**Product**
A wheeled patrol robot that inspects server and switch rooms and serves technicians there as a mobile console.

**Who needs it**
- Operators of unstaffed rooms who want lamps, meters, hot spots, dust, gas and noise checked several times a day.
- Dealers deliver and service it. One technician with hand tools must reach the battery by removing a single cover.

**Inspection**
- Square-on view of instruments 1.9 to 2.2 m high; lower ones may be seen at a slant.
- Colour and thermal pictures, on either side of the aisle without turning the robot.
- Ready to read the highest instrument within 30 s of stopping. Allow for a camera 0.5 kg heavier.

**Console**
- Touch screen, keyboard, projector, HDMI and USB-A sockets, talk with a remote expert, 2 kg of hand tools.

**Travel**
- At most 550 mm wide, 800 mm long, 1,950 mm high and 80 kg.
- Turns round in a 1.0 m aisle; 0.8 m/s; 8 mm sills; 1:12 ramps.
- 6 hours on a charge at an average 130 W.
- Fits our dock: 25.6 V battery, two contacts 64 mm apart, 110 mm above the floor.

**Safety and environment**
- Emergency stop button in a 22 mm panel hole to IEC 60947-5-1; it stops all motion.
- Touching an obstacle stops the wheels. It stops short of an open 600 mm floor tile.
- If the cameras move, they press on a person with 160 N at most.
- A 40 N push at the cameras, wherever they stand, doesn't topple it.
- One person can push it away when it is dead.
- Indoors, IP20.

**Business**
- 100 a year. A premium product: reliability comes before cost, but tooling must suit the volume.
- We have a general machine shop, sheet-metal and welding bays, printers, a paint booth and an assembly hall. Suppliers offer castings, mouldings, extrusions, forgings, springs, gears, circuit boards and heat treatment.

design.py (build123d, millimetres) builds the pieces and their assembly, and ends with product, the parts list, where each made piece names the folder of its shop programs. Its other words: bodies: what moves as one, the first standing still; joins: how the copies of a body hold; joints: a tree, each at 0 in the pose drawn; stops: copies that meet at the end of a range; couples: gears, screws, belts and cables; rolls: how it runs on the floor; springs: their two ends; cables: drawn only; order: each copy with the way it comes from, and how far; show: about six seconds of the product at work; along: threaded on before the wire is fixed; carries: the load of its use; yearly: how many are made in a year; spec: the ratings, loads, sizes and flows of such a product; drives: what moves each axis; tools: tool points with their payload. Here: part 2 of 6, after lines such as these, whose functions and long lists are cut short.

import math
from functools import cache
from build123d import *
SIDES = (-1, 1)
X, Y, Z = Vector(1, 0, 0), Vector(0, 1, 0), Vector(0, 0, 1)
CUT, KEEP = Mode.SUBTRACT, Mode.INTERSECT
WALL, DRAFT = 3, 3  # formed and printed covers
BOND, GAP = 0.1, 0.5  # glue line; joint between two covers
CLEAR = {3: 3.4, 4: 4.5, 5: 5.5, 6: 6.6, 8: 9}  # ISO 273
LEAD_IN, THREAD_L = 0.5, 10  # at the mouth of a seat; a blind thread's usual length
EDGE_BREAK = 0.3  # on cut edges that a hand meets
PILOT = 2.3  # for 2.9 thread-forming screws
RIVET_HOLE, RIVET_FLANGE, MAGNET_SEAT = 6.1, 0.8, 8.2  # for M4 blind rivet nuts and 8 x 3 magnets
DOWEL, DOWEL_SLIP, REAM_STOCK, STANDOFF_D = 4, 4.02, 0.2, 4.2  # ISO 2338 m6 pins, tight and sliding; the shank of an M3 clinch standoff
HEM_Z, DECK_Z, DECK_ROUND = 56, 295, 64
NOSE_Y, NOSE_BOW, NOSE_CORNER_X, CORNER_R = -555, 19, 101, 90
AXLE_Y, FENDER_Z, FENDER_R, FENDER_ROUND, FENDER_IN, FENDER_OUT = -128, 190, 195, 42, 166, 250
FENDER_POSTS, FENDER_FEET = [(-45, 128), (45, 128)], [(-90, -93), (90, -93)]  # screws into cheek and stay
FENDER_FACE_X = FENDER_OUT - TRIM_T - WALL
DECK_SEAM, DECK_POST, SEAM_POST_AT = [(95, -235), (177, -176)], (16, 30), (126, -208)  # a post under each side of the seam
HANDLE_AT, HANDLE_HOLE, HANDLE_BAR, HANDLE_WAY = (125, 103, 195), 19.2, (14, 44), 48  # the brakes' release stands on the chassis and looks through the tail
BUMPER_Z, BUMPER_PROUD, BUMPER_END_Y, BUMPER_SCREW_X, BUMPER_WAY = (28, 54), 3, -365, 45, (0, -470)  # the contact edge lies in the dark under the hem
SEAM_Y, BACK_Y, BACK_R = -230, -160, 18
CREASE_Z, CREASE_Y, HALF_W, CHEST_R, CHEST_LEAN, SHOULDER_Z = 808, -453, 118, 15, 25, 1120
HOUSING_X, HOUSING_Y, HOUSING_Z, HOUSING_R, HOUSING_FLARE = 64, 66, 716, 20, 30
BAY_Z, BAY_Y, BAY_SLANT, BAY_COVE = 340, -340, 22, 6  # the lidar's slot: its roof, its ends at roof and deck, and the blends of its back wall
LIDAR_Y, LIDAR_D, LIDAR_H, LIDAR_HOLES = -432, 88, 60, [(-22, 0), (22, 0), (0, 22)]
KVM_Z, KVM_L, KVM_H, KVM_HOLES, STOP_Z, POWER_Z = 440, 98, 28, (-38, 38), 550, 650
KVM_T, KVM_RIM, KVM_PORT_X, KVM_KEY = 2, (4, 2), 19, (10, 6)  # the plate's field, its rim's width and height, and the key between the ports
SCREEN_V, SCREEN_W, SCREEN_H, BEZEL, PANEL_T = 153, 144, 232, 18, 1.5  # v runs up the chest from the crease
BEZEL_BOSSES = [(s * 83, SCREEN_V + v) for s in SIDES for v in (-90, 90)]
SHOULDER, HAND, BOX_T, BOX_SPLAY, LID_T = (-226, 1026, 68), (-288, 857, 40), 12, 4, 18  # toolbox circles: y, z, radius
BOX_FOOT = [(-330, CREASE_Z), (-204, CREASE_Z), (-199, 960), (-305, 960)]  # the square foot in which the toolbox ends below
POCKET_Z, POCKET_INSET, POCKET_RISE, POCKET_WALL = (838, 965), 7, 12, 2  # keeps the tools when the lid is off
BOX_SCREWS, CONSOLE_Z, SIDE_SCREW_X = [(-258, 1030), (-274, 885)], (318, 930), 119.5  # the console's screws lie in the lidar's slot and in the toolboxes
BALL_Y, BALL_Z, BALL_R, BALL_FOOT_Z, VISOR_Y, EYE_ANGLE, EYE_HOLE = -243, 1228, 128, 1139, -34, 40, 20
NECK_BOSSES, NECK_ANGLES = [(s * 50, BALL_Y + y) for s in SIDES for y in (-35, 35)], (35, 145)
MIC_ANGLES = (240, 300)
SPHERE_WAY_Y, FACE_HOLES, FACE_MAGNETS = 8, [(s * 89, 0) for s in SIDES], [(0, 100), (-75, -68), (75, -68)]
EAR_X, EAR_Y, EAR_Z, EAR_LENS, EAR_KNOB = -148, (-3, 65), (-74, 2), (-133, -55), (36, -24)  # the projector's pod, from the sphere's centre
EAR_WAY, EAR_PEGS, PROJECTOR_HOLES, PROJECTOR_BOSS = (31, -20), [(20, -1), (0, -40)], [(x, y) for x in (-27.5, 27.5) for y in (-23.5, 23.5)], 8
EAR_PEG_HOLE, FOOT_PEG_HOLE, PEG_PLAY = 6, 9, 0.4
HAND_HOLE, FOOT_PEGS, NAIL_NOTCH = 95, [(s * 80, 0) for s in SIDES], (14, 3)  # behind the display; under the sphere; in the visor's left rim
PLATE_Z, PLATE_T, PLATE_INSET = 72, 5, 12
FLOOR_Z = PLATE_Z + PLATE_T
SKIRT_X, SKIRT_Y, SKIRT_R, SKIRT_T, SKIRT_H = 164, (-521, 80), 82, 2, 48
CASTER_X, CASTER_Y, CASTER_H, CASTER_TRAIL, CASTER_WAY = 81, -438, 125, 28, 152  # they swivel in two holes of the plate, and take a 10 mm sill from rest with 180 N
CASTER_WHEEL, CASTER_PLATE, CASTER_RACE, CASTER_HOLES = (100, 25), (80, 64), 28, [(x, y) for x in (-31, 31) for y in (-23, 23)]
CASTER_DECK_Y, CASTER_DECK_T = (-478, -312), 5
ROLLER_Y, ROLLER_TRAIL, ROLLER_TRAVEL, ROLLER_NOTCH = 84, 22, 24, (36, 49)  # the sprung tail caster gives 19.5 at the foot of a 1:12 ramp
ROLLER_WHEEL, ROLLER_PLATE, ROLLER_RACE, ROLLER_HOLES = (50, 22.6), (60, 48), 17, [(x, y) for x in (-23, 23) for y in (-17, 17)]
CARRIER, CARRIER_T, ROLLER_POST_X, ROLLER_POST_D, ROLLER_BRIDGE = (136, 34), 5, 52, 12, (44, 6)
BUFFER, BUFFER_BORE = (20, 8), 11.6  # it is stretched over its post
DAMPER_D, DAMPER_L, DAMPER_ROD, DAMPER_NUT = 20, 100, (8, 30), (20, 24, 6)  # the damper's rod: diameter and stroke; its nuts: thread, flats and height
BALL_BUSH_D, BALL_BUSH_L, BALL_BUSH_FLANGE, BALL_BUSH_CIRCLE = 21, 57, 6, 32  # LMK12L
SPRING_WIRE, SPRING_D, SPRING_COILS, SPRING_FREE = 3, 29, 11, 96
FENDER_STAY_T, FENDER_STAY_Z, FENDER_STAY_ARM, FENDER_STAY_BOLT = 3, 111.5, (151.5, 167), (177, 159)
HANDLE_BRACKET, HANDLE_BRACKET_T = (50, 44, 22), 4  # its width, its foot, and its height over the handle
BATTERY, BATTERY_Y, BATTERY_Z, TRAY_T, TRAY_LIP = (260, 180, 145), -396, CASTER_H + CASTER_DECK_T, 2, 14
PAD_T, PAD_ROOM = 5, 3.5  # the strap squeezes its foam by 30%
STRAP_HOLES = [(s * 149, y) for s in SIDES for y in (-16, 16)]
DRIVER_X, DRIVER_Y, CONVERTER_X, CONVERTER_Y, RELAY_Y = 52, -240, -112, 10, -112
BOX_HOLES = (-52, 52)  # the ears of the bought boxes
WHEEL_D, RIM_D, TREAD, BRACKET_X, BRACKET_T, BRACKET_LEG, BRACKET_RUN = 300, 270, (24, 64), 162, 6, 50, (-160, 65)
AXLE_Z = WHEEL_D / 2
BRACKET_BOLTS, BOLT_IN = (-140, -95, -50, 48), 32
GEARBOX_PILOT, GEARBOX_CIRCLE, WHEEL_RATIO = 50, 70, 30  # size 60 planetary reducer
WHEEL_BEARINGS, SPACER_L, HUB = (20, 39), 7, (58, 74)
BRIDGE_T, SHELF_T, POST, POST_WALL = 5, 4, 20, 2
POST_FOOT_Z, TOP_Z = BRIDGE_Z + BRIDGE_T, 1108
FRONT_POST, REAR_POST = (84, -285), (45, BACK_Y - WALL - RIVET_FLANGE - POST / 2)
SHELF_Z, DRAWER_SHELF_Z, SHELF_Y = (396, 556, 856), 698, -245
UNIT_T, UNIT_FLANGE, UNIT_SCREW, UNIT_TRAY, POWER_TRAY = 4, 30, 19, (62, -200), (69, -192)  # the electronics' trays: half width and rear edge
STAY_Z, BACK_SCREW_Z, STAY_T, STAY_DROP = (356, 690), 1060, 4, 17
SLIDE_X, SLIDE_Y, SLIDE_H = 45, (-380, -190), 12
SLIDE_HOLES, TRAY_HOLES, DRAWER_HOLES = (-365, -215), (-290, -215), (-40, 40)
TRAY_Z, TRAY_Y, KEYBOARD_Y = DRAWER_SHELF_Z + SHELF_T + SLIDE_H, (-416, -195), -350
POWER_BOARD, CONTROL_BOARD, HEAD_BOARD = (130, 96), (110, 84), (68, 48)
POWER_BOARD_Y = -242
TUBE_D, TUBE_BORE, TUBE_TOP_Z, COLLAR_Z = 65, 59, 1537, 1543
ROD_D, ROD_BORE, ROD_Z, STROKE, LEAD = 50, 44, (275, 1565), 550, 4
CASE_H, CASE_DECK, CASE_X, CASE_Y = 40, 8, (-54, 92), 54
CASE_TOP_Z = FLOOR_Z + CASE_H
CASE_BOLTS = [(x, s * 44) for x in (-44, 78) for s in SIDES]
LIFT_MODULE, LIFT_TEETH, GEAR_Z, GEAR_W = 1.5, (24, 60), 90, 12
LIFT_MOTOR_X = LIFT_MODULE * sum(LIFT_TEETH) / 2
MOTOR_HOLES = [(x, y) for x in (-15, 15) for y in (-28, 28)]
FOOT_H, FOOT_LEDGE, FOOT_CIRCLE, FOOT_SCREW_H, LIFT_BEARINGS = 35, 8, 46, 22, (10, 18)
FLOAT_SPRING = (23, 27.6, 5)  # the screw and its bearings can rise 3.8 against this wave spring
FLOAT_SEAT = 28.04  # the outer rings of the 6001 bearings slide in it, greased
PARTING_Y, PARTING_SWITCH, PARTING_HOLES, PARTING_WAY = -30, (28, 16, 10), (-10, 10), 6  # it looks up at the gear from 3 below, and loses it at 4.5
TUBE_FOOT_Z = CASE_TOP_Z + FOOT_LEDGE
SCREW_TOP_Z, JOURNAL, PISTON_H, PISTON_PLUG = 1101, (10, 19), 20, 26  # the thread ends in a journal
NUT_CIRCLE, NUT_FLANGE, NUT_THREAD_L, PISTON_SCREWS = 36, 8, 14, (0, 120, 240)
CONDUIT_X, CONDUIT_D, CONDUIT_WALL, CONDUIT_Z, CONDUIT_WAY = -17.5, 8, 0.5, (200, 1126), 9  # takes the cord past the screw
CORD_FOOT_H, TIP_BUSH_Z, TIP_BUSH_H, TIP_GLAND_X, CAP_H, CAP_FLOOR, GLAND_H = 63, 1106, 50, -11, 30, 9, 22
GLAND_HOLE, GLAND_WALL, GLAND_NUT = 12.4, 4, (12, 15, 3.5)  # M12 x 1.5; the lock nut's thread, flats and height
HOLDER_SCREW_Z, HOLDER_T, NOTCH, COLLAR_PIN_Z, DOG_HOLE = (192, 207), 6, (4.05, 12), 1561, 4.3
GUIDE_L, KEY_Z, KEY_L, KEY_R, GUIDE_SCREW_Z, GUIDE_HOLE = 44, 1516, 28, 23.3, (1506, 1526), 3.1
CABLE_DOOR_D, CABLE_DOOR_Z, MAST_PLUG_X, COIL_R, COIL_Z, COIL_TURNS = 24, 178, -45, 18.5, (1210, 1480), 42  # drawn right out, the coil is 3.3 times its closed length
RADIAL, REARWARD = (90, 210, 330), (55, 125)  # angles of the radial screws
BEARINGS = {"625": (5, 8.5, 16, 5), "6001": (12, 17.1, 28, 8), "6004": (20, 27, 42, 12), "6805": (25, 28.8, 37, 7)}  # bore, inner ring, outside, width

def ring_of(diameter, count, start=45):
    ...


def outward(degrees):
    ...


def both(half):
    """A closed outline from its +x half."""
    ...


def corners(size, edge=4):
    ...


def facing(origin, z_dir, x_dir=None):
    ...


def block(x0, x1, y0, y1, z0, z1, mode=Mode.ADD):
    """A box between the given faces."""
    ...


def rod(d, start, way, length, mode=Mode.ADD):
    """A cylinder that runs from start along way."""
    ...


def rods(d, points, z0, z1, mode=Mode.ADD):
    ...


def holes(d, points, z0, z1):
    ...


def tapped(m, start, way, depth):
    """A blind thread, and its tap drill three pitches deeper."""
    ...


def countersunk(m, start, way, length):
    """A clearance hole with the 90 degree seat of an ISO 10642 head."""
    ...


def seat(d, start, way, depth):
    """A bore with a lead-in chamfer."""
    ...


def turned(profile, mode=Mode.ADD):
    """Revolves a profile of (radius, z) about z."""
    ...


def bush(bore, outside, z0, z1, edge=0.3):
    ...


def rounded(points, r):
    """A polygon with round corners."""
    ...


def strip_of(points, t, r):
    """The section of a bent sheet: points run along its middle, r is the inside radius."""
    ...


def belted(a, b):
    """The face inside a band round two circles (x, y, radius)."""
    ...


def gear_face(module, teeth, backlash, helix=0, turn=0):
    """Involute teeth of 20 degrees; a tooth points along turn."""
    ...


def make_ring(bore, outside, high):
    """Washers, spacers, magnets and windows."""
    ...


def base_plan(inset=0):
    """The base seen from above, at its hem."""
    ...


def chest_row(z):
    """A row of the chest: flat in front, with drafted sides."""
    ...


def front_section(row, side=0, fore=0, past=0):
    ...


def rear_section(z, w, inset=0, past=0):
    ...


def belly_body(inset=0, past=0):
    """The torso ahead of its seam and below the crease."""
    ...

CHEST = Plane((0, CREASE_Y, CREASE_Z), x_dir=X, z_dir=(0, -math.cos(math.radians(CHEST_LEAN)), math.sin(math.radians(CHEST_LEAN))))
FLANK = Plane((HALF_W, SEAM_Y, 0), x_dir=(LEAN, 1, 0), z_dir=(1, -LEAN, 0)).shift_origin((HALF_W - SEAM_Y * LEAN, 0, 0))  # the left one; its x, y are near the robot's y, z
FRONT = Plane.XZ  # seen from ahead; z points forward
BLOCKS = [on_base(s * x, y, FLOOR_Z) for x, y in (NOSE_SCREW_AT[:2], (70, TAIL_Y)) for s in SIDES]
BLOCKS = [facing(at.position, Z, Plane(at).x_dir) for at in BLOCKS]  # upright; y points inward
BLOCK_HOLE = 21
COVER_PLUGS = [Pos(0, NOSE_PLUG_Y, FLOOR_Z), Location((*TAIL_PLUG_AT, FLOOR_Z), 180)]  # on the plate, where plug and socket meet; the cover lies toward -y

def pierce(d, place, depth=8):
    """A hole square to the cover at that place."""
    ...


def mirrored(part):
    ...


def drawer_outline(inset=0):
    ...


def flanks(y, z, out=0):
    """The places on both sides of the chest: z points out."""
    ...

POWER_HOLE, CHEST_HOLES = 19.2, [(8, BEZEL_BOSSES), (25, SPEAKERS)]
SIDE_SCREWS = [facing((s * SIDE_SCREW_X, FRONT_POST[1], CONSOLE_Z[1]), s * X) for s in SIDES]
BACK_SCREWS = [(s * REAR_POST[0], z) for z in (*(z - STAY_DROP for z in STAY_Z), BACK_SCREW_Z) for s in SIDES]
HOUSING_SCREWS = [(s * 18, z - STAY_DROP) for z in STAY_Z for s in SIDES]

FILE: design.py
BAY_FLOOR, BAY_WALL, BAY_EAR_X, BAY_GRIP = 3, 5, 120, 10
BAY_FOOT_Y = FRONT_POST[1] - POST / 2 - RIVET_FLANGE


@cache
def make_lidar_bay():
    """Floor, back wall and roof of the slot through which the lidar scans; two ears are bonded into the front shell, two legs are screwed to the frame."""
    apex = LIDAR_Y + LIDAR_D / 2 + 4

    def beyond_wall(back, far, z0, z1):
        with BuildSketch(Plane.XY.offset(z0)) as plan:
            with BuildLine():
                wall = ThreePointArc((-175, BAY_Y + 48 + back), (0, apex + back), (175, BAY_Y + 48 + back))
                Polyline(wall @ 0, (-175, far), (175, far), wall @ 1)
            make_face()
        extrude(plan.sketch, z1 - z0, dir=Z)

    with BuildPart() as slot:
        beyond_wall(0, NOSE_Y, DECK_Z + BAY_FLOOR, BAY_Z - WALL)
        fillet(slot.edges().filter_by(GeomType.CIRCLE), BAY_COVE)
    with BuildPart() as behind:
        beyond_wall(BAY_WALL, SEAM_Y, DECK_Z, BAY_Z + 1)
        block(-BAY_EAR_X, BAY_EAR_X, NOSE_Y, 0, 0, SHOULDER_Z, KEEP)
    with BuildPart() as bay:
        block(-170, 170, NOSE_Y, BAY_Y + BAY_SLANT + 16, DECK_Z + GAP, BAY_Z)
        add(behind.part, mode=CUT)
        for s in SIDES:
            block(s * FRONT_POST[0] - 7, s * FRONT_POST[0] + 7, apex, BAY_FOOT_Y, DECK_Z + GAP, BAY_Z)
            rod(9, (s * FRONT_POST[0], BAY_FOOT_Y - BAY_GRIP, CONSOLE_Z[0]), -Y, 80, CUT)
            rod(5.5, (s * FRONT_POST[0], BAY_FOOT_Y, CONSOLE_Z[0]), -Y, BAY_GRIP, CUT)
        add(slot.part, mode=CUT)
        add(belly_body(WALL + BOND), mode=KEEP)
        holes(LIDAR_D + 6, [(0, LIDAR_Y)], BAY_Z - WALL - 1, BAY_Z)
        rod(18, (0, apex - 2, DECK_Z + 17), Y, 10, CUT)
        for x, y in LIDAR_HOLES:
            countersunk(3, (x, LIDAR_Y + y, DECK_Z + GAP), Z, 5)
    return bay.part


def make_kvm_plate():
    """A sunk field in a rounded rim."""
    wide, high = KVM_RIM
    with BuildPart() as plate:
        with BuildSketch():
            SlotOverall(KVM_L, KVM_H)
        extrude(amount=KVM_T + high)
        with BuildSketch(Plane.XY.offset(KVM_T)):
            SlotOverall(KVM_L - 2 * wide, KVM_H - 2 * wide)
        extrude(amount=high, mode=CUT)
        fillet(plate.edges().group_by(Axis.Z)[-1], 1.5)
        with BuildSketch():
            with Locations(*((s * KVM_PORT_X, 0) for s in SIDES)):
                RectangleRounded(19, 10, 1)  # HDMI type A and USB type A
            RectangleRounded(KVM_KEY[0] + 1, KVM_KEY[1] + 1, 1)
        extrude(amount=KVM_T, mode=CUT)
        holes(CLEAR[3], [(x, 0) for x in KVM_HOLES], 0, KVM_T)
    return plate.part


DRAWER_SCREW_Y = TRAY_Y[0] + 6


def make_drawer_front():
    with BuildPart() as front:
        extrude(FRONT.offset(370) * drawer_outline(1), 100, dir=-Y)
        add(belly_body(WALL), mode=CUT)
        block(-55, 55, CREASE_Y, DRAWER_SCREW_Y + 4, TRAY_Z + TRAY_T, TRAY_Z + TRAY_T + 10)
        add(belly_body(), mode=KEEP)
        holes(PILOT, [(x, DRAWER_SCREW_Y) for x in DRAWER_HOLES], TRAY_Z, TRAY_Z + 12)
    return front.part


@cache
def make_shell_block():
    """Bonded inside the front shell, on a pin through both holes; fills the room between it and a front post."""
    (x, y), z = FRONT_POST, CONSOLE_Z[1]
    with BuildPart() as lug:
        block(x + POST / 2 + RIVET_FLANGE, HALF_W, y - 15, y + 15, z - 20, z + 20)
        chamfer(lug.faces().sort_by(Axis.X)[0].edges(), 1.5)
        split(bisect_by=FLANK.offset(-WALL - BOND), keep=Keep.BOTTOM)
        rod(5.5, (x, y, z), X, 40, CUT)
    return lug.part


def make_chest_panel():
    top = (SHOULDER_Z - CREASE_Z) / math.cos(math.radians(CHEST_LEAN)) - 1.5
    with BuildPart() as panel:
        with BuildSketch():
            add(rounded(both([(93, 4), (98, 60), (102, top)]), 4))
            with Locations((0, SCREEN_V)):
                RectangleRounded(SCREEN_W + 6, SCREEN_H + 6, 4, mode=CUT)
        extrude(amount=PANEL_T)
        for d, spots in CHEST_HOLES:
            holes(d, spots, 0, PANEL_T)
    return panel.part


BEZEL_Z, BEZEL_T = BOND + PANEL_T, 5


def make_screen_bezel():
    """Its bosses pass panel and shell, so that the display's screws clamp both."""
    with BuildPart() as bezel:
        with BuildSketch(Plane((0, SCREEN_V, BEZEL_Z))):
            RectangleRounded(SCREEN_W + 2 * BEZEL, SCREEN_H + 2 * BEZEL, 14)
        extrude(amount=BEZEL_T)
        fillet(bezel.edges().group_by(Axis.Z)[-1], 2.5)
        for z, grow in ((BEZEL_Z, 0), (BEZEL_Z + 1, 0), (BEZEL_Z + BEZEL_T, 16)):
            with BuildSketch(Plane((0, SCREEN_V, z))):
                RectangleRounded(SCREEN_W + grow, SCREEN_H + grow, 2 + grow / 4)
        loft(ruled=True, mode=CUT)
        rods(7, BEZEL_BOSSES, -WALL + 0.1, BEZEL_Z)
        holes(PILOT, BEZEL_BOSSES, -WALL, BEZEL_Z + BEZEL_T - 1.2)
    return bezel.part


LID = Plane(Pos(*SHOULDER[:2], BOX_T) * Rot(-BOX_SPLAY, 0, 0) * Pos(-SHOULDER[0], -SHOULDER[1]))  # on the flank: the toolbox is deeper toward the hand
MAGNETS = [(SHOULDER[0], SHOULDER[1] + SHOULDER[2] - 9), (HAND[0], HAND[1] - HAND[2] + 9)]
LID_CORD = (HAND[0] + 35, POCKET_Z[1] - 6)  # the lid's cord is knotted in this hole


def arm_outline(inset):
    return belted(*((y, z, r - inset) for y, z, r in (SHOULDER, HAND)))


def pocket_body(inset):
    """The toolbox's pocket, which stands out into the lid, or the room in it."""
    top = Plane(FLANK.location * LID.location).offset(POCKET_RISE - inset)
    with BuildPart(mode=Mode.PRIVATE) as body:
        extrude(top * arm_outline(POCKET_INSET + inset), 50, dir=-top.z_dir)
        block(0, 200, NOSE_Y, 0, POCKET_Z[0] + inset, POCKET_Z[1] + inset, KEEP)
    return body.part


@cache
def make_left_toolbox():
    with BuildPart() as pocket:
        add(pocket_body(0))
        add(pocket_body(POCKET_WALL), mode=CUT)
        for place in (SIDE_SCREWS[1], flanks(*BOX_SCREWS[1])[1]):
            rod(10, place.position, Plane(place).z_dir, 50, CUT)
        pierce(3, FLANK.location * LID.location * Pos(*LID_CORD, POCKET_RISE), 4)
    with BuildPart() as box:
        extrude(FLANK.location * LID.location * arm_outline(1), 40, dir=-(FLANK.location * LID).z_dir)
        extrude(FLANK * rounded(BOX_FOOT, 22), WALL, dir=FLANK.z_dir)
        with BuildPart(mode=Mode.PRIVATE) as room:
            extrude(FLANK.location * LID.location * arm_outline(1 + WALL), 40, dir=-(FLANK.location * LID).z_dir)
            split(bisect_by=FLANK.offset(2))
        add(room.part, mode=CUT)
        add(pocket.part)
        for spot in MAGNETS:
            place = Plane(FLANK.location * LID.location * Pos(spot))
            rod(14, place.origin, -place.z_dir, 40)
            rod(MAGNET_SEAT, place.origin, -place.z_dir, 3, CUT)
        rod(13, SIDE_SCREWS[1].position, -X, 10)
        pierce(5.5, SIDE_SCREWS[1], 10)
        split(bisect_by=FLANK)
        for spot in BOX_SCREWS:
            pierce(CLEAR[4], flanks(*spot)[1])
    return box.part


def make_right_toolbox():
    return mirrored(make_left_toolbox())


@cache
def make_left_lid():
    """Lifts off and hangs on a cord; a spigot locates it and two magnets keep it on."""
    face = Plane(FLANK.location * LID.location)
    with BuildPart() as lid:
        extrude(face * arm_outline(0), LID_T, dir=face.z_dir)
        fillet(lid.faces().sort_by(Axis(face.origin, face.z_dir))[-1].edges(), 12)
        extrude(face.offset(-3) * arm_outline(WALL + 1.4), 3, dir=face.z_dir)
        extrude(face.offset(-3) * arm_outline(WALL + 3.4), LID_T - 1, dir=face.z_dir, mode=CUT)
        for spot in MAGNETS:
            place = face.from_local_coords(spot)
            rod(15, place, -face.z_dir, 3, CUT)
            rod(11, place, face.z_dir, LID_T - 3.9)
            rod(MAGNET_SEAT, place, face.z_dir, 3, CUT)
    return lid.part


def make_right_lid():
    return mirrored(make_left_lid())


# ---------------------------------------------------------------- neck, and sphere about its own centre

BALL = Pos(0, BALL_Y, BALL_Z)
BALL_FOOT = BALL_FOOT_Z - BALL_Z
NECK_R = math.sqrt(BALL_R ** 2 - BALL_FOOT ** 2)
EYE = facing(Vector(0, -math.cos(math.radians(EYE_ANGLE)), math.sin(math.radians(EYE_ANGLE))) * BALL_R, (0, -1, math.tan(math.radians(EYE_ANGLE))), X)
MICS, NECK_SCREWS = ([facing(outward(a) * (NECK_R - 1) + (0, BALL_Y, BALL_FOOT_Z - 7.5), outward(a)) for a in angles] for angles in (MIC_ANGLES, NECK_ANGLES))


def make_throat():
    """The neck's swell over the chest. It is bonded to the chest panel, so that the console slides out from under the neck."""
    with BuildPart() as throat:
        with Locations((0, BALL_Y, SHOULDER_Z)):
            Cone(NECK_R - 22, NECK_R - 1.5, 25, align=(Align.CENTER, Align.CENTER, Align.MAX))
        split(bisect_by=CHEST.offset(BEZEL_Z + BOND))
        block(-41, 41, NOSE_Y, 0, 0, BALL_Z, KEEP)
    return throat.part


@cache
def make_neck():
    """The dark cap on the shoulders, and the neck that rises from it."""
    low = SHOULDER_Z + GAP
    with BuildPart() as neck:
        extrude([Pos(Z=GAP) * front_section(chest_row(SHOULDER_Z), 2, 0), rear_section(low, HALF_W, 2)], 3, dir=Z)
        rod(2 * NECK_R - 2, (0, BALL_Y, low), Z, BALL_FOOT_Z - low)
        rod(2 * NECK_R - 14, (0, BALL_Y, low + WALL), Z, 30, CUT)
        rods(14, NECK_BOSSES, TOP_Z + SHELF_T, low + 1)
        holes(CLEAR[4], NECK_BOSSES, TOP_Z, BALL_FOOT_Z)
        for place in NECK_SCREWS:
            pierce(CLEAR[4], place)
        holes(60, [(0, BALL_Y)], TOP_Z, BALL_FOOT_Z)
        for place in MICS:
            pierce(10, place, 7)
    return neck.part


SPHERE_HOLES = [(50, (0, SPHERE_WAY_Y, BALL_FOOT), Z, 10), (HAND_HOLE, (0, VISOR_Y, 0), Y, 10), (18, (0, VISOR_Y, 62), Y, 10), (25, (-BALL_R, *EAR_WAY), X, 25),
                *((EAR_PEG_HOLE, (-BALL_R, *spot), X, 15) for spot in EAR_PEGS), *((FOOT_PEG_HOLE, (*spot, BALL_FOOT), Z, 5) for spot in FOOT_PEGS),
                *((d, (x, VISOR_Y, z), Y, 6) for d, spots in ((RIVET_HOLE, FACE_HOLES), (MAGNET_SEAT, FACE_MAGNETS)) for x, z in spots)]


@cache
def sphere_body(inset=0):
    """The ball, with a flat to stand on and a flat behind the visor."""
    with BuildPart() as body:
        Sphere(BALL_R - inset, rotation=(90, 0, 0))
        block(-200, 200, VISOR_Y + inset, 200, BALL_FOOT + inset, 200, KEEP)
    return body.part


def make_sphere_shell():
    with BuildPart() as shell:
        add(sphere_body())
        add(sphere_body(WALL), mode=CUT)
        for d, start, way, length in SPHERE_HOLES:
            rod(d, start, way, length, CUT)
    return shell.part


def make_sphere_foot():
    """Bonded under the sphere, on two pegs; sits in the neck."""
    with BuildPart() as foot:
        turned(bush(2 * NECK_R - 32, 2 * NECK_R - 14.6, BALL_FOOT - 14, BALL_FOOT - BOND, 0.8))
        split(bisect_by=FRONT.offset(-VISOR_Y), keep=Keep.BOTTOM)
        rods(FOOT_PEG_HOLE - PEG_PLAY, FOOT_PEGS, BALL_FOOT - 1, BALL_FOOT + WALL)
        for place in NECK_SCREWS:
            pierce(5, BALL.inverse() * place, 18)
    return foot.part


@cache
def make_visor():
    with BuildPart() as visor:
        Sphere(BALL_R)
        Sphere(BALL_R - WALL, mode=CUT)
        block(-200, 200, -200, VISOR_Y - BOND, BALL_FOOT + GAP, 200, KEEP)
        pierce(EYE_HOLE, EYE)
        rod(NAIL_NOTCH[0], (BALL_R, VISOR_Y + NAIL_NOTCH[1], 0), -X, 12, CUT)
    return visor.part


def make_face_frame():
    """A black mask that is bonded in the visor. It fits round the display, and three magnets keep it on."""
    back = VISOR_Y - BOND
    with BuildPart() as frame:
        Sphere(BALL_R - WALL - BOND)
        block(-200, 200, back - 4.5, back, BALL_FOOT + GAP, 200, KEEP)
        for x, low, high in ((82.3, -50.3, 50.3), (95.3, -8.3, 8.3), (9, 0, 71)):
            block(-x, x, -200, 0, low, high, CUT)
        for x, z in FACE_MAGNETS:
            rod(MAGNET_SEAT, (x, back, z), -Y, 3, CUT)
    return frame.part


PROJECTOR_SEAT = facing((EAR_X + WALL, sum(EAR_Y) / 2, sum(EAR_Z) / 2), X, Z)


@cache
def make_projector_pod():
    with BuildPart() as pod:
        block(EAR_X, -60, *EAR_Y, *EAR_Z)
        fillet(pod.edges().group_by(Axis.X)[0] + pod.edges().filter_by(Axis.X), 5)
        block(EAR_X + WALL, -50, EAR_Y[0] + WALL, EAR_Y[1] - WALL, EAR_Z[0] + WALL, EAR_Z[1] - WALL, CUT)
        Sphere(BALL_R + BOND, mode=CUT)
        for y, z in EAR_PEGS:
            rod(EAR_PEG_HOLE - PEG_PLAY, (EAR_X + 2 * WALL, y, z), X, -EAR_X - WALL - math.sqrt(BALL_R ** 2 - y ** 2 - z ** 2))
        for spot in PROJECTOR_HOLES:
            foot = (PROJECTOR_SEAT * Pos(spot)).position
            rod(7, foot, X, PROJECTOR_BOSS)
            rod(PILOT, foot - X, X, PROJECTOR_BOSS + 1, CUT)
        rod(16, (EAR_LENS[0], EAR_Y[0], EAR_LENS[1]), Y, WALL, CUT)
        rod(12, (EAR_X, *EAR_KNOB), X, WALL, CUT)
        for step in range(12, 60, 8):  # air enters below and leaves behind
            block(EAR_X + 8, EAR_X + 32, EAR_Y[0] + step, EAR_Y[0] + step + 4, EAR_Z[0], EAR_Z[0] + WALL, CUT)
            block(EAR_X + 8, EAR_X + 32, EAR_Y[1] - WALL, EAR_Y[1], EAR_Z[1] - step, EAR_Z[1] - step + 4, CUT)
    return pod.part



CASTERS = [Pos(s * CASTER_X, CASTER_Y, CASTER_H) for s in SIDES]
ROLLER = Pos(0, ROLLER_Y, FLOOR_Z)
ROLLER_POSTS = [(s * ROLLER_POST_X, 0) for s in SIDES]
BALL_BUSH_SPOTS = [(x + dx, dy) for x, _ in ROLLER_POSTS for dx, dy in ring_of(BALL_BUSH_CIRCLE, 4)]
ROLLER_POST_L, SPRING_Z = CARRIER_T + BALL_BUSH_L + ROLLER_TRAVEL + BUFFER[1], CARRIER_T + BALL_BUSH_FLANGE
FENDER_STAY_SPOTS = [(a * FENDER_STAY_BOLT[0], AXLE_Y + b * FENDER_STAY_BOLT[1]) for a in SIDES for b in SIDES]
AXLES = [facing((s * BRACKET_X, AXLE_Y, AXLE_Z), s * X, s * Y) for s in SIDES]
BRACKET_SPOTS = [(s * (BRACKET_X - BOLT_IN), AXLE_Y + y) for s in SIDES for y in BRACKET_BOLTS]
BRIDGE_SPOTS = [(s * (BRACKET_X - BOLT_IN), AXLE_Y + y) for s in SIDES for y in (BRACKET_BOLTS[0], BRACKET_BOLTS[-1])]
DRIVER_SPOTS = [(s * DRIVER_X, DRIVER_Y + y) for s in SIDES for y in BOX_HOLES]
CONVERTER_SPOTS = [(CONVERTER_X, CONVERTER_Y + y) for y in BOX_HOLES]
CASTER_SPOTS = [tuple((at * Pos(spot)).position)[:2] for at in CASTERS for spot in CASTER_HOLES]
STRAP_SPOTS = [(x, BATTERY_Y + y) for x, y in STRAP_HOLES]
BLOCK_SPOTS = [tuple((at * Pos(0, BLOCK_HOLE)).position)[:2] for at in BLOCKS]
SOCKET_HOLES = [(s * 8, 23) for s in SIDES]
SOCKET_SPOTS = [tuple((at * Pos(spot)).position)[:2] for at in COVER_PLUGS for spot in SOCKET_HOLES]
PARTING_SPOTS = [(x, PARTING_Y) for x in PARTING_HOLES]
HANDLE_SPOTS = [(HANDLE_AT[0] + s * 16, HANDLE_AT[1] - HANDLE_BRACKET[1] + 10) for s in SIDES]
BUMPER_MID_Z, BUMPER_GROMMET = sum(BUMPER_Z) / 2, 12
BUMPER_SEATS = [at for s in SIDES for at in (facing((s * BUMPER_SCREW_X, SKIRT_Y[0] + SKIRT_T / 2, BUMPER_MID_Z), Y), facing((s * (SKIRT_X - SKIRT_T / 2), BUMPER_END_Y - 20, BUMPER_MID_Z), -s * X))]


def make_chassis_plate():
    with BuildPart() as plate:
        with BuildSketch(Plane.XY.offset(PLATE_Z)):
            add(base_plan(PLATE_INSET))
            with Locations(*((s * (BRACKET_X + 105), AXLE_Y) for s in SIDES)):
                RectangleRounded(200, 290, 10, mode=CUT)
            with Locations((0, ROLLER_NOTCH[1] + 50)):
                RectangleRounded(2 * ROLLER_NOTCH[0], 100, 8, mode=CUT)
        extrude(amount=PLATE_T, dir=Z)
        for d, spots in ((CASTER_WAY, [(s * CASTER_X, CASTER_Y) for s in SIDES]), (BUMPER_GROMMET, [BUMPER_WAY]), (CLEAR[6], BRACKET_SPOTS + [(x, ROLLER_Y) for x, _ in ROLLER_POSTS]), (5.5, BLOCK_SPOTS),
                         (5, CASE_BOLTS + FENDER_STAY_SPOTS + HANDLE_SPOTS), (4, DRIVER_SPOTS + CONVERTER_SPOTS), (3, SOCKET_SPOTS + PARTING_SPOTS)):
            holes(d, spots, PLATE_Z, FLOOR_Z)
    return plate.part


CASTER_DECK_PATH = both([(SKIRT_X, FLOOR_Z), (SKIRT_X, CASTER_H + CASTER_DECK_T / 2)])


def make_caster_deck():
    """Bridges the casters' holes, standing over the skirt. The casters hang under it, and the battery lies on it."""
    with BuildPart() as deck:
        extrude(Plane.XZ.offset(-CASTER_DECK_Y[0]) * strip_of(CASTER_DECK_PATH, CASTER_DECK_T, CASTER_DECK_T), CASTER_DECK_Y[1] - CASTER_DECK_Y[0], dir=Y)
        for d, spots in ((6, CASTER_SPOTS), (5, STRAP_SPOTS)):
            holes(d, spots, CASTER_H, BATTERY_Z)
    return deck.part


HANDLE_PATH = [(HANDLE_AT[1] - HANDLE_BRACKET[1], FLOOR_Z + HANDLE_BRACKET_T / 2), (HANDLE_AT[1] - HANDLE_BRACKET_T / 2, FLOOR_Z + HANDLE_BRACKET_T / 2),
               (HANDLE_AT[1] - HANDLE_BRACKET_T / 2, HANDLE_AT[2] + HANDLE_BRACKET[2])]


def make_handle_bracket():
    """Holds the brakes' release, so that its cables stay put when the tail comes off."""
    with BuildPart() as bracket:
        extrude(Plane.YZ.offset(HANDLE_AT[0]) * strip_of(HANDLE_PATH, HANDLE_BRACKET_T, HANDLE_BRACKET_T), HANDLE_BRACKET[0] / 2, both=True)
        rod(HANDLE_HOLE, HANDLE_AT, -Y, HANDLE_BRACKET_T, CUT)
        holes(CLEAR[5], HANDLE_SPOTS, FLOOR_Z, FLOOR_Z + HANDLE_BRACKET_T)
    return bracket.part


def make_roller_carrier():
    """Carries the tail caster in the notch of the chassis plate. Its wings lie on the plate until the floor lifts the caster."""
    x, y = CARRIER[0] / 2, CARRIER[1] / 2
    with BuildPart() as carrier:
        extrude(rounded(both([(32, -y - 8), (32, -y), (x, -y), (x, y), (32, y), (32, y + 8)]), 3), CARRIER_T, dir=Z)
        for d, spots in ((6, [(0, 0)]), (5, ROLLER_HOLES), (4, BALL_BUSH_SPOTS), (ROLLER_POST_D + 2, ROLLER_POSTS)):
            holes(d, spots, 0, CARRIER_T)
    return carrier.part


def make_roller_bridge():
    """Ties the two posts, seats the springs and the buffers, and holds the damper."""
    with BuildPart() as bridge:
        with BuildSketch():
            RectangleRounded(CARRIER[0], ROLLER_BRIDGE[0], 8)
            Circle(DAMPER_D / 2 + 0.5, mode=CUT)
        extrude(amount=ROLLER_BRIDGE[1])
        holes(CLEAR[6], ROLLER_POSTS, 0, ROLLER_BRIDGE[1])
    return bridge.part


@cache
def make_roller_spring():
    with BuildPart() as spring:
        add(make_ring(SPRING_D - 2 * SPRING_WIRE, SPRING_D, ROLLER_POST_L - SPRING_Z))
    return spring.part


FENDER_STAY_PATH = [(168, FLOOR_Z + FENDER_STAY_T / 2), (192, FLOOR_Z + FENDER_STAY_T / 2), (192, FENDER_STAY_Z),
                    (FENDER_FACE_X - FENDER_STAY_T / 2, FENDER_STAY_Z), (FENDER_FACE_X - FENDER_STAY_T / 2, FENDER_Z + FENDER_FEET[0][1] - 10)]


@cache
def make_fender_stay():
    """A hoop from the chassis plate round the tyre; it holds the fender's lower half."""
    (near, far), bend = FENDER_STAY_ARM, FENDER_FACE_X - 2 * FENDER_STAY_T - 1
    across = lambda half: Face(Wire.make_polygon([*half, *((x, -y) for x, y in reversed(half))]))
    with BuildPart() as stay:
        extrude(Plane.XZ * strip_of(FENDER_STAY_PATH, FENDER_STAY_T, FENDER_STAY_T), far, both=True)
        extrude(across([(BRACKET_X, far), (220, far), (bend, far - 18), (bend, 106), (FENDER_OUT, 106)]), DECK_Z, dir=Z, mode=KEEP)
        extrude(across([(BRACKET_X, near), (222, near), (231, near - 12)]), DECK_Z, dir=Z, mode=CUT)
        holes(CLEAR[5], [(FENDER_STAY_BOLT[0], s * FENDER_STAY_BOLT[1]) for s in SIDES], FLOOR_Z, FLOOR_Z + FENDER_STAY_T)
        for y, z in FENDER_FEET:
            rod(3, (FENDER_FACE_X, y, FENDER_Z + z), -X, FENDER_STAY_T, CUT)
    return stay.part


SKIRT_PATH = [(SKIRT_X, SKIRT_Y[1]), (SKIRT_X, SKIRT_Y[0]), (-SKIRT_X, SKIRT_Y[0]), (-SKIRT_X, SKIRT_Y[1])]


def make_skirt():
    """A toe guard that also stiffens the plate, and carries the bumper."""
    with BuildPart() as skirt:
        extrude(Pos(Z=PLATE_Z - SKIRT_H) * strip_of(SKIRT_PATH, SKIRT_T, SKIRT_R), SKIRT_H, dir=Z)
        chamfer(skirt.edges().group_by(Axis.Z)[0] + skirt.edges().filter_by(Axis.Z).group_by(Axis.Y)[-1], EDGE_BREAK)
        for place in BUMPER_SEATS:
            pierce(CLEAR[4], place)
        pierce(7, facing((0, SKIRT_Y[0], BUMPER_MID_Z), Y))
    return skirt.part


TRAY_HALF = BATTERY[1] / 2 + 3 + TRAY_T / 2
TRAY_PATH = [(-TRAY_HALF, TRAY_LIP), (-TRAY_HALF, TRAY_T / 2), (TRAY_HALF, TRAY_T / 2), (TRAY_HALF, TRAY_LIP)]
STRAP_W, STRAP_END = 56, 162
STRAP_HALF, STRAP_H = BATTERY[0] / 2 + 1 + TRAY_T / 2, BATTERY[2] + PAD_ROOM + TRAY_T / 2
STRAP_PATH = both([(STRAP_END, TRAY_T / 2), (STRAP_HALF, TRAY_T / 2), (STRAP_HALF, STRAP_H)])


def make_battery_tray():
    with BuildPart() as tray:
        extrude(Plane.YZ * strip_of(TRAY_PATH, TRAY_T, TRAY_T), 100, both=True)
        block(-STRAP_END, STRAP_END, -STRAP_W / 2, STRAP_W / 2, 0, TRAY_T)
        holes(CLEAR[5], STRAP_HOLES, 0, TRAY_T)
        holes(9, [(x, y - BATTERY_Y) for x, y in CASTER_SPOTS if abs(x) < CASTER_X or y > CASTER_Y], 0, TRAY_T)  # room for the casters' screws
    return tray.part


def make_battery_strap():
    with BuildPart() as strap:
        extrude(Plane.XZ * strip_of(STRAP_PATH, TRAY_T, TRAY_T), STRAP_W / 2, both=True)
        holes(CLEAR[5], STRAP_HOLES, 0, TRAY_T)
    return strap.part


def make_battery_pad():
    with BuildPart() as pad:
        block(-120, 120, -STRAP_W / 2, STRAP_W / 2, 0, PAD_T)
    return pad.part



BRACKET_HALF = AXLE_Z - FLOOR_Z - BRACKET_T / 2
BRACKET_PATH = [(-BRACKET_HALF, -BRACKET_LEG), (-BRACKET_HALF, -BRACKET_T / 2), (BRACKET_HALF, -BRACKET_T / 2), (BRACKET_HALF, -BRACKET_LEG)]
FLANGE_HOLES, FLANGE_T = ring_of(GEARBOX_CIRCLE, 4), 8
CLIP_Z = WHEEL_BEARINGS[1] + BEARINGS["6004"][3]
HOUSING_PROFILE = [(16.5, -2.5, 0.5), (GEARBOX_PILOT / 2 - 0.02, -2.5, 0.5), (GEARBOX_PILOT / 2 - 0.02, 0), (44, 0, 0.5), (44, FLANGE_T, 0.5), (27, FLANGE_T),
                   (27, CLIP_Z + 5, 0.5), (21, CLIP_Z + 5, 0.8), (21, WHEEL_BEARINGS[0]), (16.5, WHEEL_BEARINGS[0])]
HOUSING_GROOVE = (44.5, CLIP_Z, 1.85)  # diameter, start and width, for DIN 472 42
SHAFT_END = HUB[1] - 0.5

SHAFT_PROFILE = [(7.01, 1, 0.5), (13, 1, 0.5), (13, WHEEL_BEARINGS[0]), (10, WHEEL_BEARINGS[0]), (10, HUB[0] - 4), (9.98, HUB[0] - 3), (9.98, SHAFT_END, 0.8),
                 (0, SHAFT_END), (0, 21), (7.01, 21)]
SHAFT_SLOT, WHEEL_KEY = (5, 18), (6, 14, 3.5)  # width and end; width, length and depth in the shaft
KEY_SEAT = (WHEEL_KEY[0], HUB[1] - 0.1 - WHEEL_KEY[1], SHAFT_END + 6, 10 - WHEEL_KEY[2])
SPACER_PROFILE = bush(20.1, 26, 0, SPACER_L)


@cache
def make_drive_bracket():
    with BuildPart() as bracket:
        extrude(Plane.YZ.offset(BRACKET_RUN[0]) * strip_of(BRACKET_PATH, BRACKET_T, 1.5 * BRACKET_T), BRACKET_RUN[1] - BRACKET_RUN[0], dir=X)
        holes(GEARBOX_PILOT, [(0, 0)], -BRACKET_T, 0)
        holes(CLEAR[5], FLANGE_HOLES, -BRACKET_T, 0)
        holes(70, [(-100, 0)], -BRACKET_T, 0)
        for x in BRACKET_BOLTS:
            rod(6, (x, -100, -BOLT_IN), Y, 200, CUT)
    return bracket.part


@cache
def make_bearing_housing():
    with BuildPart() as housing:
        turned(HOUSING_PROFILE)
        holes(HOUSING_GROOVE[0], [(0, 0)], CLIP_Z, CLIP_Z + HOUSING_GROOVE[2])
        holes(CLEAR[5], FLANGE_HOLES, 0, FLANGE_T)
    return housing.part


def keyseat(width, z0, z1, floor, side=1):
    """A round-ended slot along z, open toward +x or -x."""
    with BuildSketch(Plane((side * floor, 0, (z0 + z1) / 2), x_dir=Z, z_dir=side * X)) as slot:
        SlotOverall(z1 - z0, width)
    extrude(slot.sketch, 14, dir=side * X, mode=CUT)


@cache
def make_wheel_shaft():
    with BuildPart() as shaft:
        turned(SHAFT_PROFILE)
        tapped(8, (0, 0, SHAFT_END), -Z, 2 * THREAD_L)
        keyseat(SHAFT_SLOT[0], -5, SHAFT_SLOT[1], 5)
        keyseat(*KEY_SEAT)
    return shaft.part


@cache
def make_bearing_spacer():
    with BuildPart() as spacer:
        turned(SPACER_PROFILE)
    return spacer.part


# ---------------------------------------------------------------- torso frame and drawer

POWER_SPOTS = [(x, POWER_BOARD_Y + y) for x, y in corners(POWER_BOARD)]
CONTROL_SPOTS = [(x, SHELF_Y + y) for x, y in corners(CONTROL_BOARD)]
BOX_ROWS = (SHELF_Y - 28, SHELF_Y + 28)
SHELF_SPOTS = [(x, y) for y in BOX_ROWS for x in BOX_HOLES]
RELAY_SPOTS = [(x, RELAY_Y) for x in BOX_HOLES]
UNIT_FACE_Y = FRONT_POST[1] - POST / 2 - RIVET_FLANGE
UNIT_SCREW_Z = [POST_FOOT_Z + UNIT_T + UNIT_SCREW, *(z + SHELF_T - UNIT_SCREW for z in SHELF_Z)]
BRIDGE_WAYS, WAY_D, NECK_WAY_D = [(s * 92, -215) for s in SIDES], 36, 56
TIE_SPOTS = [(s * x, REAR_POST[1] - 36) for s in SIDES for x in (66, 84)]  # for cable ties, which aren't drawn


def make_bridge_plate():
    with BuildPart() as plate:
        extrude(rounded(both([(146, AXLE_Y + BRACKET_RUN[0] - 12), (146, AXLE_Y + BRACKET_RUN[1])]), 8), BRIDGE_T, dir=Z)
        for d, spots in ((CLEAR[6], BRIDGE_SPOTS), (4, RELAY_SPOTS), (WAY_D, BRIDGE_WAYS)):
            holes(d, spots, 0, BRIDGE_T)
    return plate.part


def post_tube():
    with BuildSketch() as section:
        Rectangle(POST, POST)
        Rectangle(POST - 2 * POST_WALL, POST - 2 * POST_WALL, mode=CUT)
    extrude(section.sketch, TOP_Z - POST_FOOT_Z)


@cache
def make_front_post():
    with BuildPart() as post:
        post_tube()
        for z in (CONSOLE_Z[0], *UNIT_SCREW_Z):
            rod(RIVET_HOLE, (0, 0, z - POST_FOOT_Z), -Y, POST, CUT)
        rod(RIVET_HOLE, (-POST, 0, CONSOLE_Z[1] - POST_FOOT_Z), X, 2 * POST, CUT)
    return post.part


@cache
def make_rear_post():
    with BuildPart() as post:
        post_tube()
        for _, z in BACK_SCREWS[::2]:
            rod(RIVET_HOLE, (0, 0, z - POST_FOOT_Z), Y, POST, CUT)
    return post.part


DECK_POST_H = DECK_Z - WALL - POST_FOOT_Z


@cache
def make_seam_post():
    """Carries both base covers at their seam."""
    with BuildPart() as post:
        block(-DECK_POST[0] / 2, DECK_POST[0] / 2, -DECK_POST[1] / 2, DECK_POST[1] / 2, 0, DECK_POST_H)
    return post.part


@cache
def make_deck_post():
    """Takes a screw of the tail cover."""
    with BuildPart() as post:
        add(make_seam_post())
        tapped(4, (0, 0, DECK_POST_H), -Z, THREAD_L)
    return post.part


def shelf_outline(nose):
    """Notched for the four posts; cables climb past its rear corners."""
    (fx, fy), (rx, ry), half = FRONT_POST, REAR_POST, POST / 2 + 0.15
    ahead = [*nose, (fx + 10, fy - 18), (fx + 10, fy - half), (fx - half, fy - half)] if nose else [(fx - half, fy - 4)]
    return Face(Wire.make_polygon(both([*ahead, (fx - half, fy + half), (fx + 10, fy + half),
                                        (fx + 10, ry - 30), (rx + 10, ry - 30), (rx + 10, ry - half), (rx - half, ry - half), (rx - half, ry + 6)])))


@cache
def make_shelf():
    with BuildPart() as shelf:
        extrude(shelf_outline([]), SHELF_T, dir=Z)
        for d, spots in ((70, [(0, SHELF_Y)]), (CLEAR[4], TIE_SPOTS), (CLEAR[5], SHELF_SPOTS)):  # the last clear the tips of the trays' screws
            holes(d, spots, 0, SHELF_T)
    return shelf.part


def tray_path(size, way):
    """way: 1 if the flange stands up, -1 if it hangs down."""
    return [(size[1], UNIT_T / 2), (UNIT_FACE_Y - UNIT_T / 2, UNIT_T / 2), (UNIT_FACE_Y - UNIT_T / 2, UNIT_T / 2 + way * (UNIT_T / 2 + UNIT_FLANGE))]


def unit_tray(size, way, *patterns):
    """Loaded on the bench, slid in from the front, and held by two screws in the front posts."""
    height = lambda z: UNIT_T / 2 + way * (UNIT_T / 2 + z)
    with BuildPart() as tray:
        extrude(Plane.YZ * strip_of(tray_path(size, way), UNIT_T, UNIT_T), FRONT_POST[0] + POST / 2, both=True)
        for s in SIDES:
            block(s * size[0], s * HALF_W, NOSE_Y, 0, height(-2 * UNIT_T), height(2 * UNIT_T), CUT)
            rod(CLEAR[4], (s * FRONT_POST[0], UNIT_FACE_Y, height(UNIT_SCREW)), -Y, UNIT_T, CUT)
        for d, spots in patterns:
            holes(d, spots, 0, UNIT_T)
    return tray.part


@cache
def make_unit_tray():
    return unit_tray(UNIT_TRAY, -1, (STANDOFF_D, CONTROL_SPOTS), (4, SHELF_SPOTS))


def make_power_tray():
    return unit_tray(POWER_TRAY, 1, (STANDOFF_D, POWER_SPOTS))


SLIDE_SPOTS = [(s * SLIDE_X, y) for s in SIDES for y in SLIDE_HOLES]
TRAY_SPOTS = [(s * SLIDE_X, y) for s in SIDES for y in TRAY_HOLES]


def make_drawer_shelf():
    with BuildPart() as shelf:
        extrude(shelf_outline([(64, SLIDE_Y[0]), (64, FRONT_POST[1] - 40)]), SHELF_T, dir=Z)
        holes(CLEAR[4], SLIDE_SPOTS + TIE_SPOTS, 0, SHELF_T)
    return shelf.part


def make_top_plate():
    with BuildPart() as plate:
        (fx, fy), (rx, ry) = FRONT_POST, REAR_POST
        extrude(rounded(both([(fx + 12, fy - 12), (fx + 12, ry - 8), (rx + 12, ry), (rx + 12, BACK_Y - WALL)]), 2), SHELF_T, dir=Z)
        holes(4, NECK_BOSSES, 0, SHELF_T)
        holes(NECK_WAY_D, [(0, BALL_Y)], 0, SHELF_T)
    return plate.part


def make_keyboard_tray():
    with BuildPart() as tray:
        extrude(rounded(both([(69, TRAY_Y[0]), (69, TRAY_Y[1])]), 12), TRAY_T, dir=Z)
        holes(CLEAR[4], TRAY_SPOTS, 0, TRAY_T)
        holes(CLEAR[3], [(x, DRAWER_SCREW_Y) for x in DRAWER_HOLES], 0, TRAY_T)
    return tray.part


STAY_PATH = [(BACK_Y + STAY_T / 2, -STAY_DROP - 11), (BACK_Y + STAY_T / 2, STAY_T / 2), (HOUSING_Y - WALL - STAY_T / 2, STAY_T / 2), (HOUSING_Y - WALL - STAY_T / 2, -STAY_DROP - 11)]
STAY_BORE = 72
BUSH_PROFILE = [(TUBE_D / 2 + 0.15, -5, 0.5), (STAY_BORE / 2 - 0.15, -5, 0.5), (STAY_BORE / 2 - 0.15, STAY_T), (48, STAY_T), (48, STAY_T + 4, 0.5), (TUBE_D / 2 + 0.15, STAY_T + 4, 0.5)]
BUSH_SCREWS = ring_of(83, 2, 0)


@cache
def make_mast_stay():
    """Ties the mast to the rear posts, and carries the mast housing."""
    with BuildPart() as stay:
        extrude(Plane.YZ * strip_of(STAY_PATH, STAY_T, STAY_T), 60, both=True)
        extrude(Pos(Z=-40) * Face(Wire.make_polygon(both([(56, BACK_Y - 1), (56, 0), (30, HOUSING_Y - 18), (30, HOUSING_Y)]))), 50, dir=Z, mode=KEEP)
        holes(STAY_BORE, [(0, 0)], 0, STAY_T)
        holes(4, BUSH_SCREWS, 0, STAY_T)
        for s in SIDES:
            rod(5, (s * REAR_POST[0], BACK_Y, -STAY_DROP), Y, STAY_T, CUT)
            rod(4, (s * HOUSING_SCREWS[1][0], HOUSING_Y, -STAY_DROP), -Y, 10, CUT)
    return stay.part



CASE_POCKETS = [(98, (0, 0)), (46, (LIFT_MOTOR_X, 0))]
FOOT_SPIGOT, MOTOR_PILOT, FOOT_HOLES_AT = 36, 40, ring_of(FOOT_CIRCLE, 4)
CASE_SEATS, MOTOR_SPOTS = [(FOOT_SPIGOT, (0, 0)), (MOTOR_PILOT, (LIFT_MOTOR_X, 0))], [(LIFT_MOTOR_X + x, y) for x, y in MOTOR_HOLES]
FLOAT_Z = LIFT_BEARINGS[1] + BEARINGS["6001"][3]
FOOT_CLIP_Z, NUT_HOLES = FLOAT_Z + FLOAT_SPRING[2], ring_of(NUT_CIRCLE, 3, 0)
FOOT_PROFILE = [(11, -4, 0.5), (FOOT_SPIGOT / 2 - 0.02, -4, 0.5), (FOOT_SPIGOT / 2 - 0.02, 0), (TUBE_D / 2, 0, 0.5), (TUBE_D / 2, FOOT_LEDGE), (TUBE_BORE / 2 - 0.15, FOOT_LEDGE),
                (TUBE_BORE / 2 - 0.15, FOOT_H, 1), (FLOAT_SEAT / 2, FOOT_H, 0.6), (FLOAT_SEAT / 2, LIFT_BEARINGS[0]), (11, LIFT_BEARINGS[0])]
FOOT_GROOVE = (29.4, FOOT_CLIP_Z, 1.3)  # for DIN 472 28
SCREW_SPACER_PROFILE = bush(12.1, 16.5, 0, CASE_TOP_Z + LIFT_BEARINGS[0] - GEAR_Z - GEAR_W)
BACKLASH = 0.15
GEAR_R, GEAR_KEYWAY = LIFT_MODULE * (LIFT_TEETH[1] + 2) / 2, (4, 7.8)  # DIN 6885
LIFT_GEAR_PROFILE = [(6.01, 0, 0.5), (GEAR_R, 0), (GEAR_R, GEAR_W), (6.01, GEAR_W, 0.5)]
PINION_R, PINION_SCREW_Z = LIFT_MODULE * (LIFT_TEETH[0] + 2) / 2, GEAR_W + 6
PINION_PROFILE = [(4, -1, 0.4), (PINION_R, -1), (PINION_R, GEAR_W + 1), (10, GEAR_W + 1), (10, GEAR_W + 11, 0.5), (4, GEAR_W + 11, 0.4)]
PISTON_PROFILE = [(9, 0, 0.5), (TUBE_BORE / 2 - 0.2, 0, 1), (TUBE_BORE / 2 - 0.2, PISTON_H, 1), (ROD_BORE / 2 - 0.15, PISTON_H), (ROD_BORE / 2 - 0.15, PISTON_H + PISTON_PLUG, 1), (9, PISTON_H + PISTON_PLUG, 0.5)]
GUIDE_PROFILE = [(ROD_D / 2 + 0.15, -GUIDE_L, 1), (TUBE_BORE / 2 - 0.15, -GUIDE_L, 1), (TUBE_BORE / 2 - 0.15, 0), (TUBE_D / 2, 0), (TUBE_D / 2, 4, 0.5), (ROD_D / 2 + 0.15, 4, 0.5)]
MAGNET_HOLE = (5.8, 3.6)  # the tube's bore keeps the magnet in
PISTON_Z, ROD_SCREW_Z = ROD_Z[0] - PISTON_H, ROD_Z[0] + PISTON_PLUG / 2
GROOVE = (6.1, KEY_Z - STROKE - KEY_L / 2 - 0.05, KEY_Z + KEY_L / 2 + 0.05, KEY_R - 0.1)  # width, ends and floor; its ends stop the stroke
KEY_SLOT = (6, KEY_Z - TUBE_TOP_Z - KEY_L / 2, KEY_Z - TUBE_TOP_Z + KEY_L / 2, 20)
CORD_FOOT_Z, CAP_Z, HOME_Z = CASE_TOP_Z + FOOT_H, ROD_Z[1] - CAP_H, PISTON_Z + PISTON_H / 2
HOME_SWITCH, HEAD_PLUG, TIP_BEARING = (8, 26, 7), (26, 12, 26), (JOURNAL[0] + 0.05, 14, 12)
ROD_HOLES = [(CLEAR[4], ROD_SCREW_Z, PISTON_SCREWS), (DOG_HOLE, (COLLAR_Z + ROD_Z[1]) / 2, REARWARD)]
ROD_NOTCH = (NOTCH[0], ROD_Z[1] - NOTCH[1], ROD_Z[1] + NOTCH[0], ROD_BORE / 2 - 1)  # for the cap's ears and the collar's pin


def make_lift_case():
    with BuildPart() as case:
        block(*CASE_X, -CASE_Y, CASE_Y, 0, CASE_H)
        for d, spot in CASE_POCKETS:
            holes(d, [spot], 0, CASE_H - CASE_DECK)
        for d, spot in CASE_SEATS:
            seat(d, (*spot, CASE_H), -Z, CASE_DECK)
        block(-PARTING_WAY / 2, PARTING_WAY / 2, -CASE_Y, 0, 0, PARTING_WAY, CUT)
        holes(CLEAR[5], FOOT_HOLES_AT, 0, CASE_H)
        holes(CLEAR[5], CASE_BOLTS, 0, CASE_H)
        for x, y in MOTOR_SPOTS:
            tapped(4, (x, y, CASE_H), -Z, THREAD_L)
    return case.part


def make_tube_foot():
    with BuildPart() as foot:
        turned(FOOT_PROFILE)
        holes(FOOT_GROOVE[0], [(0, 0)], FOOT_CLIP_Z, FOOT_CLIP_Z + FOOT_GROOVE[2])
        for x, y in FOOT_HOLES_AT:
            tapped(5, (x, y, 0), Z, THREAD_L)
        for angle in RADIAL:
            tapped(5, outward(angle) * TUBE_BORE / 2 + Z * FOOT_SCREW_H, -outward(angle), THREAD_L)
    return foot.part


def make_screw_spacer():
    with BuildPart() as spacer:
        turned(SCREW_SPACER_PROFILE)
    return spacer.part


def make_lift_gear():
    with BuildPart() as gear:
        extrude(gear_face(LIFT_MODULE, LIFT_TEETH[1], BACKLASH), GEAR_W, dir=Z)
        turned([(r + (r == GEAR_R), *rest) for r, *rest in LIFT_GEAR_PROFILE], KEEP)
        block(0, GEAR_KEYWAY[1], -GEAR_KEYWAY[0] / 2, GEAR_KEYWAY[0] / 2, 0, GEAR_W, CUT)
    return gear.part


def make_lift_pinion():
    with BuildPart() as pinion:
        extrude(Pos(Z=-1) * gear_face(LIFT_MODULE, LIFT_TEETH[0], BACKLASH, turn=180 / LIFT_TEETH[0]), GEAR_W + 2, dir=Z)
        rods(24, [(0, 0)], 0, PINION_PROFILE[-1][1])
        turned([(r + (r == PINION_R), *rest) for r, *rest in PINION_PROFILE], KEEP)
        rod(4, (0, 0, PINION_SCREW_Z), X, 12, CUT)
    return pinion.part


def radial_holes(d, z, angles, r):
    for angle in angles:
        rod(d, outward(angle) * (r - 6) + Z * z, outward(angle), 8, CUT)


def make_outer_tube():
    with BuildPart() as tube:
        turned([(TUBE_BORE / 2, TUBE_FOOT_Z), (TUBE_D / 2, TUBE_FOOT_Z), (TUBE_D / 2, TUBE_TOP_Z), (TUBE_BORE / 2, TUBE_TOP_Z)])
        radial_holes(CLEAR[5], CASE_TOP_Z + FOOT_SCREW_H, RADIAL, TUBE_D / 2)
        for z in GUIDE_SCREW_Z:
            radial_holes(3, z, REARWARD, TUBE_D / 2)
        for z in HOLDER_SCREW_Z:
            radial_holes(CLEAR[3], z, [270], TUBE_D / 2)
        rod(CABLE_DOOR_D, (-20, 0, CABLE_DOOR_Z), -X, 20, CUT)
    return tube.part


def make_lift_rod():
    with BuildPart() as tube:
        turned([(ROD_BORE / 2, ROD_Z[0]), (ROD_D / 2, ROD_Z[0]), (ROD_D / 2, ROD_Z[1]), (ROD_BORE / 2, ROD_Z[1])])
        for s in SIDES:
            keyseat(*GROOVE, s)
            keyseat(*ROD_NOTCH, s)
        for d, z, angles in ROD_HOLES:
            radial_holes(d, z, [a - 90 for a in angles], ROD_D / 2)
    return tube.part


def make_piston():
    """Screwed to the nut, so that the head never leaves the self-locking screw."""
    with BuildPart() as piston:
        turned(PISTON_PROFILE)
        with BuildSketch():
            SlotCenterPoint((-TUBE_BORE / 2, 0), (CONDUIT_X, 0), CONDUIT_WAY)
        extrude(amount=PISTON_H + PISTON_PLUG, mode=CUT)
        for x, y in NUT_HOLES:
            tapped(4, (x, y, 0), Z, NUT_THREAD_L)
        for angle in PISTON_SCREWS:
            rod(4, Z * (ROD_SCREW_Z - PISTON_Z), outward(angle), ROD_BORE / 2, CUT)
        rod(MAGNET_HOLE[0], (0, -TUBE_BORE / 2, PISTON_H / 2), Y, MAGNET_HOLE[1], CUT)
    return piston.part


def make_rod_guide():
    """Holds two opposed keys. Four screws in the tube's wall stand in it as pins."""
    with BuildPart() as guide:
        turned(GUIDE_PROFILE)
        for s in SIDES:
            keyseat(*KEY_SLOT, s)
        for z in GUIDE_SCREW_Z:
            radial_holes(GUIDE_HOLE, z - TUBE_TOP_Z, [a - 90 for a in REARWARD], TUBE_BORE / 2)
    return guide.part


def make_cord_foot():
    """Stands in the tube, carries the conduit and leads the cord to the door. Its slot is open below, where the cord's tail hangs while the tube goes on."""
    r, socket, door = TUBE_BORE / 2 - 0.3, CONDUIT_Z[0] - CORD_FOOT_Z, CABLE_DOOR_Z - CORD_FOOT_Z
    with BuildPart() as foot:
        turned(bush(2 * r - 8, 2 * r, 0, CORD_FOOT_H, 1))
        block(3 - r, CONDUIT_X + 7, -8, 8, 0, CORD_FOOT_H)
        block(-5, 5, 3 - r, -19, 0, CORD_FOOT_H)
        seat(CONDUIT_D + 0.3, (CONDUIT_X, 0, CORD_FOOT_H), -Z, CORD_FOOT_H - socket)
        holes(7, [(CONDUIT_X, 0)], 0, socket)
        block(-r, CONDUIT_X, -3.5, 3.5, 0, socket - 3, CUT)
        rod(CABLE_DOOR_D + 2, (4 - r, 0, door), -X, 10, CUT)
        for z in HOLDER_SCREW_Z:
            rod(PILOT, (0, -r, z - CORD_FOOT_Z), Y, 12, CUT)
    return foot.part


def make_conduit():
    with BuildPart() as tube:
        add(make_ring(CONDUIT_D - 2 * CONDUIT_WALL, CONDUIT_D, CONDUIT_Z[1] - CONDUIT_Z[0]))
    return tube.part


def make_tip_bush():
    """Stands on the conduit and slides in the rod. It steadies the screw's end, which so runs at a third of its whirling speed, leaves it 5 mm to rise, and holds the foot of the coil."""
    r, socket = ROD_BORE / 2 - 0.25, CONDUIT_Z[1] - TIP_BUSH_Z
    with BuildPart() as tip:
        turned([(0, 0), (r, 0, 1), (r, TIP_BUSH_H, 1), (0, TIP_BUSH_H)])
        seat(TIP_BEARING[1] + 0.2, (0, 0, 0), Z, TIP_BEARING[2])
        holes(JOURNAL[0] + 2, [(0, 0)], 0, JOURNAL[1])
        for width, x, z0, z1 in ((CONDUIT_D + 0.3, CONDUIT_X, 0, socket), (6.6, TIP_GLAND_X + 1, socket, TIP_BUSH_H - 9)):
            holes(width, [(x, 0)], z0, z1)
            block(-r, x, -width / 2, width / 2, z0, z1, CUT)
        holes(GLAND_HOLE, [(TIP_GLAND_X, 0)], TIP_BUSH_H - 15, TIP_BUSH_H)
        flats, seat_z = GLAND_NUT[1] + 0.4, TIP_BUSH_H - GLAND_WALL
        block(-r, TIP_GLAND_X + 9, -flats / 2, flats / 2, seat_z - GLAND_NUT[2] - 0.4, seat_z, CUT)
    return tip.part
